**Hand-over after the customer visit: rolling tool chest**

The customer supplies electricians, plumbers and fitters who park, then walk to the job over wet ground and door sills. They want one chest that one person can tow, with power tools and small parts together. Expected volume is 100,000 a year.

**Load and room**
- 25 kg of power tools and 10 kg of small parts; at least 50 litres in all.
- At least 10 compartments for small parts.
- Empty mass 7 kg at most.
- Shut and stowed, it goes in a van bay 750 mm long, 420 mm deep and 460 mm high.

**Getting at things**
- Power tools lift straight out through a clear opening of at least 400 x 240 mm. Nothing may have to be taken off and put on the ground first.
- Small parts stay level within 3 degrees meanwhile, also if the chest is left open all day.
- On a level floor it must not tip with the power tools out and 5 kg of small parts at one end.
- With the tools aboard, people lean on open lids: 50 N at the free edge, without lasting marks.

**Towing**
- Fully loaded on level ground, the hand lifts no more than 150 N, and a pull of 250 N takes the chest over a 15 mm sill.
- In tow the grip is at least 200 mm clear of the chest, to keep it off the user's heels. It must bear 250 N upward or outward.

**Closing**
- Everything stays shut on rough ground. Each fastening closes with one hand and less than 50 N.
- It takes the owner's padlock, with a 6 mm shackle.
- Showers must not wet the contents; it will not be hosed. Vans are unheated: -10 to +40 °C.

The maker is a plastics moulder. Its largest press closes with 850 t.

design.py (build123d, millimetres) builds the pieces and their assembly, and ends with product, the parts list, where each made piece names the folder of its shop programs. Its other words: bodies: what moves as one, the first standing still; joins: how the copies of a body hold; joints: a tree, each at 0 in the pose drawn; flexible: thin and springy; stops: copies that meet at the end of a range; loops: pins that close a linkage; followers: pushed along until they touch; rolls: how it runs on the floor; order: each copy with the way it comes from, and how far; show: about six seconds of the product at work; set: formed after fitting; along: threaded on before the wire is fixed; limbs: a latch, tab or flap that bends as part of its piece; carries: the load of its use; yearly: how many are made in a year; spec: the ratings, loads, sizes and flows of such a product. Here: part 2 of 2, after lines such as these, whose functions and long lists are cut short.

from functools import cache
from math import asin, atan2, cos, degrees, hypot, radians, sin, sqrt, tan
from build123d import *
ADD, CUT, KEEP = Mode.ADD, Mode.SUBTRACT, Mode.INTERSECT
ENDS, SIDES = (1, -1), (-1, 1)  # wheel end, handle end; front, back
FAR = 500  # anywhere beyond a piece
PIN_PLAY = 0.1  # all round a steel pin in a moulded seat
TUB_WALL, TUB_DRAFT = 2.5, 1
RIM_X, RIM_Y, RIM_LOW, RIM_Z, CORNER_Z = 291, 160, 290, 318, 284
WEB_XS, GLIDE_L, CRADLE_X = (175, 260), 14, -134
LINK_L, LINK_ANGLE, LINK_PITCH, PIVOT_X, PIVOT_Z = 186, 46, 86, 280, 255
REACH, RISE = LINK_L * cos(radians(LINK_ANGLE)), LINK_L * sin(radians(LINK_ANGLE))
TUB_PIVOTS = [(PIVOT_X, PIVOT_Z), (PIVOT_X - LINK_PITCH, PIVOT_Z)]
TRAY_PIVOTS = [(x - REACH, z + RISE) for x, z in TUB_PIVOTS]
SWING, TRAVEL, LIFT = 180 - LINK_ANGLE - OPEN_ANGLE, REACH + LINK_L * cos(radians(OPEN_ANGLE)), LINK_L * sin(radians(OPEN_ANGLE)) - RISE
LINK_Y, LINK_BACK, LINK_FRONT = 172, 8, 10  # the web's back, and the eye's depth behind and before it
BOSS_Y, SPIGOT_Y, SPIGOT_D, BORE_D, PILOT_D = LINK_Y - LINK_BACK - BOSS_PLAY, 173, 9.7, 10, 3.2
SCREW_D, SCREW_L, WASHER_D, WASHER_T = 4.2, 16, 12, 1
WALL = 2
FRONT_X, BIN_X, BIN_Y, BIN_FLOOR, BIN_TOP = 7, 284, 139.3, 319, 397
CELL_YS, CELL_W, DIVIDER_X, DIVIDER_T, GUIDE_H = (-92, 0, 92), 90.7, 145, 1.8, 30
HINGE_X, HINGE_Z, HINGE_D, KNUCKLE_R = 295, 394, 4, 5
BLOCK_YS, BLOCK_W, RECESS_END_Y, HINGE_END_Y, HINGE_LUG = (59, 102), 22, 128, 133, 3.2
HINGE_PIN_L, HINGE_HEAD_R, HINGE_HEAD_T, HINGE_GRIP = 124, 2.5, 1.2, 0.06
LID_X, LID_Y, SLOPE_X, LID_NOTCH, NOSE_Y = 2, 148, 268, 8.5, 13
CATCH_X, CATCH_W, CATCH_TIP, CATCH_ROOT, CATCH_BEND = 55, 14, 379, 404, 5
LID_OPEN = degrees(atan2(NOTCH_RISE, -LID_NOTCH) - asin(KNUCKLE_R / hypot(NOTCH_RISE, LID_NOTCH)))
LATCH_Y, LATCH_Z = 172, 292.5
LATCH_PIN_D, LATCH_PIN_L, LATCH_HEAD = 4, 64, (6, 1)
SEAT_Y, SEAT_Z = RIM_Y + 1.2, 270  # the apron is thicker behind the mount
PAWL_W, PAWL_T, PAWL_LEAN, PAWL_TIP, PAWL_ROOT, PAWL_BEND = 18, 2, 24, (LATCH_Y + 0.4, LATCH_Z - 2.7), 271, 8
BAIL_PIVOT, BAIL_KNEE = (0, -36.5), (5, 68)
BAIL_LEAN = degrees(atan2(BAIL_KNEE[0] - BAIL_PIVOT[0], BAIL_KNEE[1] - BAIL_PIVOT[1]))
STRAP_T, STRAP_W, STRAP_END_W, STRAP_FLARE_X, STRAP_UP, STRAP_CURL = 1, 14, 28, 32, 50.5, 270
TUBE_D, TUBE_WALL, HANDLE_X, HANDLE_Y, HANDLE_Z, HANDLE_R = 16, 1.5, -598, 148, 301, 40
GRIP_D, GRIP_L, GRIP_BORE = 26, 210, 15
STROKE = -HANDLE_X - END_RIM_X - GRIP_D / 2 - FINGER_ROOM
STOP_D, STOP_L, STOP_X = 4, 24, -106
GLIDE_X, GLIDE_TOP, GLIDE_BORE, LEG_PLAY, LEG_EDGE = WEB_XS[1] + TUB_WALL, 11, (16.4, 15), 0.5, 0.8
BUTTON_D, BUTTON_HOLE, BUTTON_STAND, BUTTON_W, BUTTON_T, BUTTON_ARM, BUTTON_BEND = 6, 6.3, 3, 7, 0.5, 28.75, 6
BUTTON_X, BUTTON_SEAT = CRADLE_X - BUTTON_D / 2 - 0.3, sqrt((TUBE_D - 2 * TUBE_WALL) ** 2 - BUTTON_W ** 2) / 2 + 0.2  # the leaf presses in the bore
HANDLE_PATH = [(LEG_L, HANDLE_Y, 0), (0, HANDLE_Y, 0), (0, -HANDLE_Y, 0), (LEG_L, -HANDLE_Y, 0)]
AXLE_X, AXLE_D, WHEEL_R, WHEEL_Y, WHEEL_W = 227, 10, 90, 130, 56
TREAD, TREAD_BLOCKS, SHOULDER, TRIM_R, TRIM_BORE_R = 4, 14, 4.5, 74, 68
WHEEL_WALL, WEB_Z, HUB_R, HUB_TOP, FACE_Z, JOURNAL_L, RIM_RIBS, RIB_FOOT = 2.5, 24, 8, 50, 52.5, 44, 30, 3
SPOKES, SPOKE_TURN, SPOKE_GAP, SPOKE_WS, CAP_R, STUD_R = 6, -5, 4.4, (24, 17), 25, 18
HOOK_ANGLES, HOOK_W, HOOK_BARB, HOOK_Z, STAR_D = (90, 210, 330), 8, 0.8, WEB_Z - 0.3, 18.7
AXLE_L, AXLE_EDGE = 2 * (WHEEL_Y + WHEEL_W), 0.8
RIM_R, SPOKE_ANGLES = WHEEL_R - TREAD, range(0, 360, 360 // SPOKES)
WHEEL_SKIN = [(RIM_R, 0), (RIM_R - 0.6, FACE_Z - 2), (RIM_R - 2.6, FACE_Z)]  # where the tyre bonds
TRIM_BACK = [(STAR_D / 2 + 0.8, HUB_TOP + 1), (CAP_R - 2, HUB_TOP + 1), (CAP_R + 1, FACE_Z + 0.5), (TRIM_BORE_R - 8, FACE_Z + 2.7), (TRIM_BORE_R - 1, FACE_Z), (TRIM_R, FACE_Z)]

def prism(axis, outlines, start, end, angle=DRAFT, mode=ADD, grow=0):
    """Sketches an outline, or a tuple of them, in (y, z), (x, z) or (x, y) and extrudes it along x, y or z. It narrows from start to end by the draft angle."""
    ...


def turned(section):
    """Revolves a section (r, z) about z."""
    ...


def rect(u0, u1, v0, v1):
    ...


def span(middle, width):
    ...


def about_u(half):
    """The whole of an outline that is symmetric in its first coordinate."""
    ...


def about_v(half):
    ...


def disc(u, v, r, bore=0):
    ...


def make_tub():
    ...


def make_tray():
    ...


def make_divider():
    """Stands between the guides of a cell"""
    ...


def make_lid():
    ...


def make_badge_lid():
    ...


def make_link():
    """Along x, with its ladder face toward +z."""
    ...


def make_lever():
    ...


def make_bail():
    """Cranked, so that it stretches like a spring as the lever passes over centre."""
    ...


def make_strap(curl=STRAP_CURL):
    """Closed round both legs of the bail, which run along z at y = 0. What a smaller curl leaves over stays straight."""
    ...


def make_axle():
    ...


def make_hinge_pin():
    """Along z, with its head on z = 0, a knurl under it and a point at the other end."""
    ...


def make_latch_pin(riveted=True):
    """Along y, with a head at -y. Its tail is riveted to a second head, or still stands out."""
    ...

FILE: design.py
def make_handle():
    with BuildPart() as handle:
        with BuildLine() as path:
            FilletPolyline(*HANDLE_PATH, radius=HANDLE_R)
        with BuildSketch(Plane(HANDLE_PATH[0], z_dir=(-1, 0, 0))):
            add(disc(0, 0, TUBE_D / 2, TUBE_D / 2 - TUBE_WALL))
        sweep(path=path.line)
        chamfer([end.outer_wire().edge() for end in handle.faces().filter_by(Plane.YZ)], LEG_EDGE)
        with Locations([(STOP_X - HANDLE_X, side * HANDLE_Y) for side in SIDES]):
            Hole(STOP_D / 2)  # for the stop pins
        prism("z", disc(BUTTON_X - HANDLE_X, -HANDLE_Y, BUTTON_HOLE / 2), 0, -TUBE_D, 0, CUT)  # for the snap button
    return handle.part


def make_grip():
    with BuildPart() as grip:
        prism("y", disc(0, 0, GRIP_D / 2, GRIP_BORE / 2), *span(0, GRIP_L), 0)
    return grip.part

def make_glide():
    """Stands in the rim's corner. Its upper and lower bars spring against a leg with about 8 N of drag, so that the handle stays stowed"""
    foot, half = CORNER_Z + TUB_WALL - HANDLE_Z, TUBE_D / 2 + 1.1
    with BuildSketch() as bore:
        RectangleRounded(*GLIDE_BORE, 4.5)
    with BuildPart() as glide:
        prism("x", about_u([(half - 2.5, -GLIDE_TOP), (half - 2.5, foot), (half, foot), (half, GLIDE_TOP - 2.5), (half - 2.5, GLIDE_TOP)]), 0, GLIDE_L - 0.8)
        prism("x", bore.sketch, 0, GLIDE_L - 0.8, 0, CUT)
    return glide.part


def make_wheel():
    """A hub with a parallel bore, a ribbed web, and a hollow rim whose ribs carry the tread."""
    well, bore, web, back = TRIM_R - 3.2, AXLE_D / 2 + PIN_PLAY, WEB_Z + WHEEL_WALL, FACE_Z - WHEEL_WALL
    with BuildPart() as rib:
        for end in (HUB_TOP - 2, RIB_FOOT):
            prism("z", rect(HUB_R - 1, well + 1.5, -1.1, 1.1), WEB_Z + 1, end)
    with BuildPart() as prop:
        prism("z", rect(well - 15, RIM_R - 1.5, -1.1, 1.1), back + 0.5, RIB_FOOT)
        prism("y", [(well - 12, WEB_Z + 1), (well + 1.5, WEB_Z + 1), (well + 1.5, FACE_Z), (RIM_R, FACE_Z), (RIM_R, RIB_FOOT), (well, RIB_FOOT)], -2, 2, 0, KEEP)
    with BuildPart() as sleeve:  # leads a hook of the trim to its slot
        prism("z", rect(TRIM_BORE_R - 4, well + 1, *span(0, HOOK_W + 5)), web, back)
        prism("z", rect(TRIM_BORE_R - 2.2, FAR, *span(0, HOOK_W + 1.4)), back, web, mode=CUT)
    with BuildPart() as wheel:
        turned([(bore + 0.25, 0), (HUB_R - 0.3, 0), (HUB_R, WEB_Z), (well + 2.3, WEB_Z), (well + 2.8, back), (RIM_R - 3.9, back), (RIM_R - 2.9, back - 1), (RIM_R - 2.2, 0), *WHEEL_SKIN,
                (well + 0.4, FACE_Z), (well, web), (HUB_R, web), (HUB_R - 0.3, HUB_TOP), (bore + 0.25, HUB_TOP), (bore, (HUB_TOP + JOURNAL_L) / 2), (bore, (HUB_TOP - JOURNAL_L) / 2)])
        add([Rot(Z=a) * rib.part for a in SPOKE_ANGLES] + [Rot(Z=a) * sleeve.part for a in HOOK_ANGLES] + [Rot(Z=k * 360 / RIM_RIBS) * prop.part for k in range(RIM_RIBS)])
        with BuildSketch(Plane.XY.offset(WEB_Z)):  # slots for the trim's hooks
            with PolarLocations(TRIM_BORE_R + 0.8, len(HOOK_ANGLES), HOOK_ANGLES[0]):
                Rectangle(3.2, HOOK_W + 0.4)
        extrude(amount=WHEEL_WALL, mode=CUT)
    return wheel.part


def make_tyre():
    crown, pitch, groove = WHEEL_W / 2, 360 / TREAD_BLOCKS, rect(WHEEL_R - 1.8, WHEEL_R + 5, -1.1, 1.1)
    with BuildPart() as outer:  # the grooves run from each shoulder to the crown, staggered
        prism("z", groove, WHEEL_W, crown)
        prism("y", [(WHEEL_R - SHOULDER - 1.5, WHEEL_W), (WHEEL_R - 1.5, WHEEL_W - SHOULDER), (WHEEL_R, WHEEL_W - SHOULDER), (WHEEL_R, WHEEL_W)], -1, 1, 0)
    with BuildPart() as inner:
        prism("z", groove, 0, crown)
    with BuildPart() as tyre:
        turned([*WHEEL_SKIN, (TRIM_R + 0.2, FACE_Z), (TRIM_R + 0.6, WHEEL_W), (WHEEL_R - SHOULDER, WHEEL_W), (WHEEL_R - 0.5, WHEEL_W - SHOULDER), (WHEEL_R, crown), (WHEEL_R - 0.5, 1.5), (WHEEL_R - 1.5, 0)])
        add([Rot(Z=(k + shift) * pitch) * cut.part for k in range(TREAD_BLOCKS) for shift, cut in ((-0.25, outer), (0.25, inner))], mode=CUT)
    return tyre.part

def make_trim():
    """Six paired spokes in a ring, round a dished cap with dummy studs."""
    dish, lug, collar = HUB_TOP + 3.5, TRIM_BORE_R - 0.6, STAR_D / 2 + 1.1
    with BuildSketch() as windows:
        add(disc(0, 0, TRIM_BORE_R, CAP_R))
        with PolarLocations(0, SPOKES):
            Polygon(*about_v([(CAP_R - 10, SPOKE_WS[0] / 2), (TRIM_R, SPOKE_WS[1] / 2)]), align=None, mode=CUT)
        with PolarLocations((TRIM_BORE_R + CAP_R) / 2, SPOKES):
            Rectangle(TRIM_BORE_R - CAP_R, SPOKE_GAP)
    with BuildPart() as hook:
        tip = lug - 0.2 - HOOK_BARB
        prism("y", [(lug + 0.5, FACE_Z + 1), (lug, HOOK_Z), (tip, HOOK_Z), (tip, HOOK_Z - 1), (lug + 0.4, HOOK_Z - 5), (lug + 1.6, HOOK_Z - 5), (lug + 2.8, FACE_Z + 1)], -HOOK_W, HOOK_W, 0)
        prism("z", rect(0, WHEEL_R, *span(0, HOOK_W + 0.6)), FACE_Z + 1, 0, mode=KEEP)
    with BuildPart() as trim:
        turned([*TRIM_BACK, (TRIM_R, FACE_Z + 2.5), (TRIM_R - 1, WHEEL_W + 0.8), (TRIM_R - 3, WHEEL_W + 0.8), (TRIM_BORE_R, FACE_Z + 2.5), (TRIM_BORE_R - 8, WHEEL_W + 2),
                (CAP_R, WHEEL_W), (CAP_R - 4, dish), (collar + 2.2, dish), (collar + 1.9, WHEEL_W + 0.5), (collar, WHEEL_W + 0.5)])
        prism("z", windows.sketch, HUB_TOP, WHEEL_W + 3, 0, CUT)
        prism("z", tuple(Rot(Z=a) * disc(STUD_R, 0, 2.3) for a in SPOKE_ANGLES), dish, WHEEL_W + 0.3, 8)
        add([Rot(Z=a) * hook.part for a in HOOK_ANGLES])
    return trim.part


def make_star_washer():
    """Push-on fastener for a plain 10 mm axle."""
    with BuildPart() as washer:
        turned([(STAR_D / 2, 0), (STAR_D / 2, 0.3), (7, 0.3), (AXLE_D / 2, 1.7), (AXLE_D / 2, 1.4), (7, 0)])
        with PolarLocations(AXLE_D / 2 + 0.6, 6):
            Box(2.4, 1.2, 5, mode=CUT)
    return washer.part


def make_screw():
    """Thread-forming pan head screw 4.2 x 16."""
    with BuildPart() as screw:
        turned([(0, -SCREW_L), (0.4, -SCREW_L), (SCREW_D / 2, 3.4 - SCREW_L), (SCREW_D / 2, 0), (4, 0), (4, 2), (2.6, 3.5), (0, 3.5)])
        prism("z", (rect(-2, 2, -0.45, 0.45), rect(-0.45, 0.45, -2, 2)), 3.5, 2, 0, CUT)
    return screw.part


def make_washer():
    """ISO 7093 M4."""
    with BuildPart() as washer:
        prism("z", disc(0, 0, WASHER_D / 2, 2.15), 0, WASHER_T, 0)
    return washer.part


def make_stop_pin():
    """Slotted spring pin ISO 13337, from z = 0 down, its slot in the line of the pull."""
    with BuildPart() as pin:
        prism("z", disc(0, 0, STOP_D / 2, STOP_D / 2 - 0.5), 0, -STOP_L, 0)
        prism("z", rect(0, STOP_D, -0.25, 0.25), 0, -STOP_L, 0, CUT)
    return pin.part

def make_button_spring():
    """The hairpin leaf of a tube snap button, in the leg's bore."""
    z, flat = BUTTON_SEAT - BUTTON_T / 2, BUTTON_D / 2 + 2
    with BuildPart() as spring:
        with BuildSketch(Plane.XZ):
            with BuildLine():
                FilletPolyline((flat, z), (-flat, z), (-BUTTON_ARM, 2.4), (-BUTTON_ARM, -2.4), (-flat, -z), (flat, -z), radius=1.8)
            trace(line_width=BUTTON_T)
        extrude(amount=BUTTON_W / 2, both=True)
    return spring.part


def make_snap_button():
    """The stud on that leaf, along z."""
    with BuildPart() as button:
        prism("z", disc(0, 0, BUTTON_D / 2), BUTTON_SEAT, TUBE_D / 2 + BUTTON_STAND, 0)
        fillet(button.faces().sort_by(Axis.Z)[-1].edges(), 0.4 * BUTTON_D)
    return button.part


def outward(x, y, z):
    """A place on a long side, with z pointing away from the chest."""
    return Location((x, y, z), (90 if y < 0 else -90, 0, 0))


CORNERS = [(end, side) for end in ENDS for side in SIDES]
PIVOTS = [(end * x, side, z) for pair in (TUB_PIVOTS, TRAY_PIVOTS) for end, side in CORNERS for x, z in pair]
TRAY_PLACES = [Rot(Z=0), Rot(Z=180)]
LATCH_PLACES = [Rot(Z=180) * Pos(0, LATCH_Y, LATCH_Z), Pos(0, LATCH_Y, LATCH_Z)]
BUTTON_PLACE = Pos(BUTTON_X, -HANDLE_Y, HANDLE_Z) * Rot(X=180)
WHEEL_PLACES = [outward(AXLE_X, side * WHEEL_Y, WHEEL_R) * Rot(Z=SPOKE_TURN) for side in SIDES]

if __name__ == "__main__":
    tray, divider, link, lever, bail, strap = make_tray(), make_divider(), make_link(), make_lever(), make_bail(), make_strap()
    glide, wheel, tyre, trim, star = make_glide(), make_wheel(), make_tyre(), make_trim(), make_star_washer()
    hinge_pin, latch_pin, stop_pin, screw, washer = make_hinge_pin(), make_latch_pin(), make_stop_pin(), make_screw(), make_washer()
    assembly = Compound(children=[
        Location() * make_tub(),  # Tub-1
        *[place * tray for place in TRAY_PLACES],  # Tray
        TRAY_PLACES[0] * make_badge_lid(),  # Badge lid-1
        TRAY_PLACES[1] * make_lid(),  # Lid-1
        *[place * outward(HINGE_X, side * (HINGE_END_Y + HINGE_LUG + 0.2), HINGE_Z) * hinge_pin for place in TRAY_PLACES for side in SIDES],  # Hinge pin
        *[place * Pos(DIVIDER_X, y, BIN_FLOOR + WALL) * divider for place in TRAY_PLACES for y in CELL_YS],  # Divider
        *[outward(end * (x - REACH / 2), side * LINK_Y, z + RISE / 2) * Rot(Z=end * side * LINK_ANGLE) * link for end, side in CORNERS for x, z in TUB_PIVOTS],  # Link
        *[outward(x, side * SPIGOT_Y, z) * washer for x, side, z in PIVOTS],  # Pivot washer
        *[outward(x, side * (SPIGOT_Y + WASHER_T), z) * screw for x, side, z in PIVOTS],  # Pivot screw
        *[place * lever for place in LATCH_PLACES],  # Latch lever
        *[place * Rot(Z=90) * latch_pin for place in LATCH_PLACES],  # Latch pin
        *[place * bail for place in LATCH_PLACES],  # Bail
        *[place * Pos(0, *BAIL_PIVOT) * Rot(X=-BAIL_LEAN) * Pos(Z=STRAP_UP) * strap for place in LATCH_PLACES],  # Bail strap
        Pos(HANDLE_X, 0, HANDLE_Z) * make_handle(),  # Handle-1
        Pos(HANDLE_X, 0, HANDLE_Z) * make_grip(),  # Grip-1
        *[Pos(-GLIDE_X - GLIDE_L + 0.4, side * HANDLE_Y, HANDLE_Z) * glide for side in SIDES],  # Handle glide
        *[Pos(STOP_X, side * HANDLE_Y, HANDLE_Z + TUBE_D / 2 - 0.3) * stop_pin for side in SIDES],  # Stop pin
        BUTTON_PLACE * make_button_spring(),  # Button spring-1
        BUTTON_PLACE * make_snap_button(),  # Snap button-1
        Pos(AXLE_X, 0, WHEEL_R) * make_axle(),  # Axle-1
        *[place * wheel for place in WHEEL_PLACES],  # Wheel
        *[place * tyre for place in WHEEL_PLACES],  # Tyre
        *[place * trim for place in WHEEL_PLACES],  # Wheel trim
        *[place * Pos(Z=HUB_TOP + 0.3) * star for place in WHEEL_PLACES],  # Star washer
    ])

BLACK, SNAP_BUTTON = "#2a2a2c plastic", "hairpin snap button 6 mm, for 16 x 1.5 tube, 14 N to press, 580 N in shear"
LEVER_OPEN, LEVER_FREE, BAIL_FREE, BAIL_OPEN, BAIL_END = 148, 62, 45, 186, 190
bodies = {"tub": ["Tub-1"], "handle": ["Handle-1", "Grip-1", "Stop pin-1", "Stop pin-2", "Button spring-1"], "button": ["Snap button-1"]}
# Drawn out, the handle is locked until a finger under the front rim presses the button; elsewhere the glides hold it
joints = [{"name": "handle", "type": "slide", "on": "tub", "moves": "handle", "at": [HANDLE_X, 0, HANDLE_Z], "axis": [1, 0, 0], "range": [0, STROKE], "holds_by": ["Handle glide-1", "Handle-1"], "after": {"button": BUTTON_BEND}},
          {"name": "button", "type": "hinge", "on": "handle", "moves": "button", "at": [BUTTON_X - BUTTON_ARM, -HANDLE_Y, HANDLE_Z - 6], "axis": [0, -1, 0], "range": [0, BUTTON_BEND], "flexes": "Button spring-1"}]
stops = [{"joint": "handle", "at": 0, "between": ["Stop pin-1", "Tub-1"]}, {"joint": "handle", "at": STROKE, "between": ["Handle-1", "Tub-1"]}]
joins = [["Grip-1", "Handle-1", "press"], ["Button spring-1", "Handle-1", "clamp"]]
loops, limbs, followers, unlatched = [], [], [], {}
for n, (side, name) in enumerate(zip(SIDES, ("front", "back")), 1):
    bodies |= {f"{name} wheel": [f"Wheel-{n}", f"Tyre-{n}", f"Wheel trim-{n}"], f"{name} lever": [f"Latch lever-{n}"], f"{name} bail": [f"Bail-{n}", f"Bail strap-{n}"]}
    joins += [[f"Stop pin-{n}", "Handle-1", "press"], [f"Tyre-{n}", f"Wheel-{n}", "overmould"], [f"Wheel trim-{n}", f"Wheel-{n}", "snap"], [f"Star washer-{n}", "Axle-1", "press"],
              [f"Latch pin-{n}", "Tub-1", "snap"], [f"Bail strap-{n}", f"Bail-{n}", "crimp"]]
    joints += [
        {"name": f"{name} wheel", "type": "hinge", "on": "tub", "moves": f"{name} wheel", "at": [AXLE_X, side * (WHEEL_Y + WEB_Z), WHEEL_R], "axis": [0, 1, 0]},
        {"name": f"{name} lever", "type": "hinge", "on": "tub", "moves": f"{name} lever", "at": [0, side * LATCH_Y, LATCH_Z], "axis": [side, 0, 0], "range": [0, LEVER_OPEN], "holds_by": "hand", "after": {f"{name} bail": BAIL_OPEN}},
        {"name": f"{name} bail", "type": "hinge", "on": f"{name} lever", "moves": f"{name} bail", "at": [0, side * (LATCH_Y + BAIL_PIVOT[0]), LATCH_Z + BAIL_PIVOT[1]], "axis": [-side, 0, 0], "range": [0, BAIL_END], "holds_by": "hand"}]
    stops += [{"joint": f"{name} lever", "at": 0, "between": [f"Latch lever-{n}", "Tub-1"]}]
    limbs += [{"name": f"{name} pawl", "of": "Tub-1", "box": [[-PAWL_W / 2 - 0.5, min(side * y for y in (SEAT_Y + 0.5, LATCH_Y + 1)), PAWL_ROOT], [PAWL_W / 2 + 0.5, max(side * y for y in (SEAT_Y + 0.5, LATCH_Y + 1)), LATCH_Z]],
               "at": [0, side * (SEAT_Y + 2), PAWL_ROOT], "axis": [side, 0, 0], "range": [0, PAWL_BEND]}]
    unlatched |= {f"{name} bail": BAIL_OPEN}
for n, (end, name, lid) in enumerate(zip(ENDS, ("right", "left"), ("Badge lid-1", "Lid-1")), 1):
    tray, axis, first = f"{name} tray", [0, end, 0], 4 * n - 3
    dividers, pins = [f"Divider-{3 * n - k}" for k in range(3)], [f"Hinge pin-{2 * n - k}" for k in range(2)]
    bodies |= {tray: [f"Tray-{n}", *pins, *dividers, *[f"Pivot {part}-{first + 8 + k}" for part in ("screw", "washer") for k in range(4)]], f"{name} lid": [lid]}
    joins += [*[[pin, f"Tray-{n}", "press"] for pin in pins], *[[divider, f"Tray-{n}", "rests"] for divider in dividers]]
    for k in range(4):
        link, (x, side, z) = f"link {first + k}", PIVOTS[first + k - 1]
        bodies[link] = [f"Link-{first + k}"]
        top = [x - end * REACH, side * LINK_Y, z + RISE]
        joints += [{"name": link if k else f"{name} swing", "type": "hinge", "on": "tub", "moves": link, "at": [x, side * LINK_Y, z], "axis": axis, **({} if k else {"range": [0, SWING], "after": unlatched})}]
        if k:
            loops += [{"between": [link, tray], "at": top, "axis": axis}]
        else:
            joints += [{"name": f"{name} level", "type": "hinge", "on": link, "moves": tray, "at": top, "axis": axis}]
    for k, side in enumerate(SIDES, 1):  # the tray's ledge pushes each catch aside as the lid is lifted or shut
        limbs += [{"name": f"{name} catch {k}", "of": lid, "box": [[CATCH_X - CATCH_W / 2 - 1, side * LID_Y - 3, CATCH_TIP - 1], [CATCH_X + CATCH_W / 2 + 1, side * LID_Y + 3, CATCH_ROOT]],
                   "at": [end * CATCH_X, end * side * (LID_Y - WALL / 2), CATCH_ROOT], "axis": [-end * side, 0, 0], "range": [0, CATCH_BEND]}]
        followers += [{"joint": f"{name} catch {k}", "between": [f"{name} catch {k}", f"Tray-{n}"], "toward": -1}]
    joints += [{"name": f"{name} lid", "type": "hinge", "on": tray, "moves": f"{name} lid", "at": [end * HINGE_X, 0, HINGE_Z], "axis": axis, "range": [0, LID_OPEN], "after": unlatched}]
    stops += [{"joint": f"{name} swing", "at": at, "between": [f"Tray-{n}", "Tub-1"]} for at in (0, SWING)]
    stops += [{"joint": f"{name} lid", "at": at, "between": [lid, f"Tray-{n}"]} for at in (0, LID_OPEN)]


def put(copies, way=None, travel=0):
    return {"put": copies, "from": way, "travel": travel} if way else {"put": copies}


UP = [0, 0, 1]
order = [put(["Tub-1"]), put(["Handle glide-1", "Handle glide-2"], UP, 40),
         {"group": "handle", "steps": [put(["Handle-1"]), {"put": ["Grip-1"], "along": "Handle-1"}]}, put(["@handle"], [-1, 0, 0], 250),
         {"put": ["Button spring-1", "Snap button-1"], "path": [[0, 0, 5], [95, 0, 0], [0, 0, -105]]}, put(["Stop pin-1", "Stop pin-2"], UP, 40), put(["Axle-1"], [0, -1, 0], AXLE_L)]
for n, side in enumerate(SIDES, 1):
    out = [0, side, 0]
    order += [{"group": f"wheel {n}", "steps": [put([f"Wheel-{n}"]), put([f"Tyre-{n}"], out, 60)]}, put([f"@wheel {n}"], out, 70), put([f"Star washer-{n}"], out, 15), put([f"Wheel trim-{n}"], out, 45),
              {"group": f"lever {n}", "steps": [put([f"Latch lever-{n}"]), put([f"Latch pin-{n}"], [side, 0, 0], LATCH_PIN_L + 10)]}, {"put": [f"@lever {n}"], "path": [[0, 0, -16], [0, side * 30, 0]]}]
for n, (end, lid) in enumerate(zip(ENDS, ("Badge lid-1", "Lid-1")), 1):
    steps = [put([f"Tray-{n}"]), put([f"Divider-{3 * n - k}" for k in range(3)], UP, 95), put([lid], UP, 45), *[put([f"Hinge pin-{2 * n - 1 + k}"], [0, end * side, 0], HINGE_PIN_L + 25) for k, side in enumerate(SIDES)]]
    order += [{"group": f"tray {n}", "steps": steps}, {"put": [f"@tray {n}"], "path": [[end * 8, 0, 8], [0, 0, 100]]}]
for n, side in enumerate(SIDES, 1):
    out, here = [0, side, 0], [k for k, pivot in enumerate(PIVOTS, 1) if pivot[1] == side]
    order += [put([f"Link-{k}" for k in here[:4]], out, 20), put([f"Pivot washer-{k}" for k in here], out, 15), put([f"Pivot screw-{k}" for k in here], out, 30),
              put([f"Bail-{n}"], out, 40), put([f"Bail strap-{n}"], out, 20)]

product = {
    "name": "Wheeled cantilever tool chest",
    "yearly": 100000,
    "pieces": {
        "Tub": {"folder": "tub", "material": "PP", "finish": BLACK},
        "Tray": {"folder": "tray", "material": "PP", "finish": BLACK},
        "Lid": {"folder": "lid", "material": "PP", "finish": BLACK},
        "Badge lid": {"folder": "badge_lid", "material": "PP", "finish": BLACK},
        "Divider": {"folder": "divider", "material": "PP", "finish": BLACK},
        "Hinge pin": {"folder": "hinge_pin", "material": "cold-heading steel C10C", "finish": "zinc steel"},
        "Link": {"folder": "link", "material": "PP-GF30", "finish": BLACK},
        "Latch lever": {"folder": "latch_lever", "material": "PA6-GF30", "finish": "#3c3c3f plastic"},
        "Latch pin": {"folder": "latch_pin", "material": "cold-heading steel C10C", "finish": "zinc steel", "set": True},
        "Bail": {"folder": "bail", "material": "spring steel", "finish": "zinc steel", "flexible": True},
        "Bail strap": {"folder": "bail_strap", "material": "steel DC01", "finish": "zinc steel", "set": True},
        "Handle": {"folder": "handle", "material": "structural steel S355", "finish": "black paint"},
        "Grip": {"folder": "grip", "material": "foam", "finish": "black rubber"},
        "Handle glide": {"folder": "handle_glide", "material": "TPU", "finish": "black rubber"},
        "Axle": {"folder": "axle", "material": "mild steel S235", "finish": "zinc steel"},
        "Wheel": {"folder": "wheel", "material": "PP", "finish": BLACK},
        "Tyre": {"folder": "tyre", "material": "TPE", "finish": "black rubber"},
        "Wheel trim": {"folder": "wheel_trim", "material": "ASA", "finish": "#c4c6c8 plastic"},
        "Pivot screw": {"bought": "TAPPING 4.2x16", "finish": "blackened steel"},
        "Pivot washer": {"bought": "large or penny washer ISO7093 M4, 12 x 1, black zinc steel", "material": "mild steel", "finish": "blackened steel", "grams": 0.77},
        "Stop pin": {"bought": "slotted spring pin ISO 13337 4 x 24, light duty, 8 kN", "material": "spring steel", "finish": "oiled spring steel", "grams": 0.97, "flexible": True},
        "Button spring": {"bought": SNAP_BUTTON, "material": "spring steel", "finish": "zinc steel", "grams": 1.9, "flexible": True},
        "Snap button": {"bought": SNAP_BUTTON, "material": "mild steel", "finish": "zinc steel", "grams": 1.2},
        "Star washer": {"bought": "push-on star washer for a 10 mm axle", "material": "spring steel", "finish": "zinc steel", "grams": 0.45},
    },
    "bodies": bodies, "joins": joins, "joints": joints, "loops": loops, "limbs": limbs, "followers": followers, "stops": stops, "order": order,
    "carries": [{"on": ["Tub-1"], "newtons": 250}, {"on": ["Tray-1"], "newtons": 50}, {"on": ["Tray-2"], "newtons": 50}],
    "rolls": {"along": [-1, 0, 0], "wheels": [["front wheel", "Tyre-1"], ["back wheel", "Tyre-2"]]},
    "show": [{"move": {"roll": 150}, "seconds": 1},
             {"move": {"button": BUTTON_BEND}, "seconds": 0.2},
             {"move": {"handle": STROKE}, "seconds": 0.8},
             {"move": {"button": 0, "front lever": LEVER_FREE, "back lever": LEVER_FREE, "front bail": BAIL_FREE, "back bail": BAIL_FREE}, "seconds": 0.8},
             {"move": {"front lever": 0, "back lever": 0, **unlatched}, "seconds": 0.8},
             {"move": {"right swing": SWING, "left swing": SWING}, "seconds": 1.5},
             {"move": {"right lid": LID_OPEN, "left lid": LID_OPEN}, "seconds": 1.2}],
    "spec": {"size": [None, 373, 410], "grams": 5500, "loads": [{"joint": "right lid", "newtons": 50}, {"joint": "handle", "newtons": 250}, {"on": "Handle-1", "newtons": 250, "way": UP, "at": [HANDLE_X, 0, HANDLE_Z]}]},
}
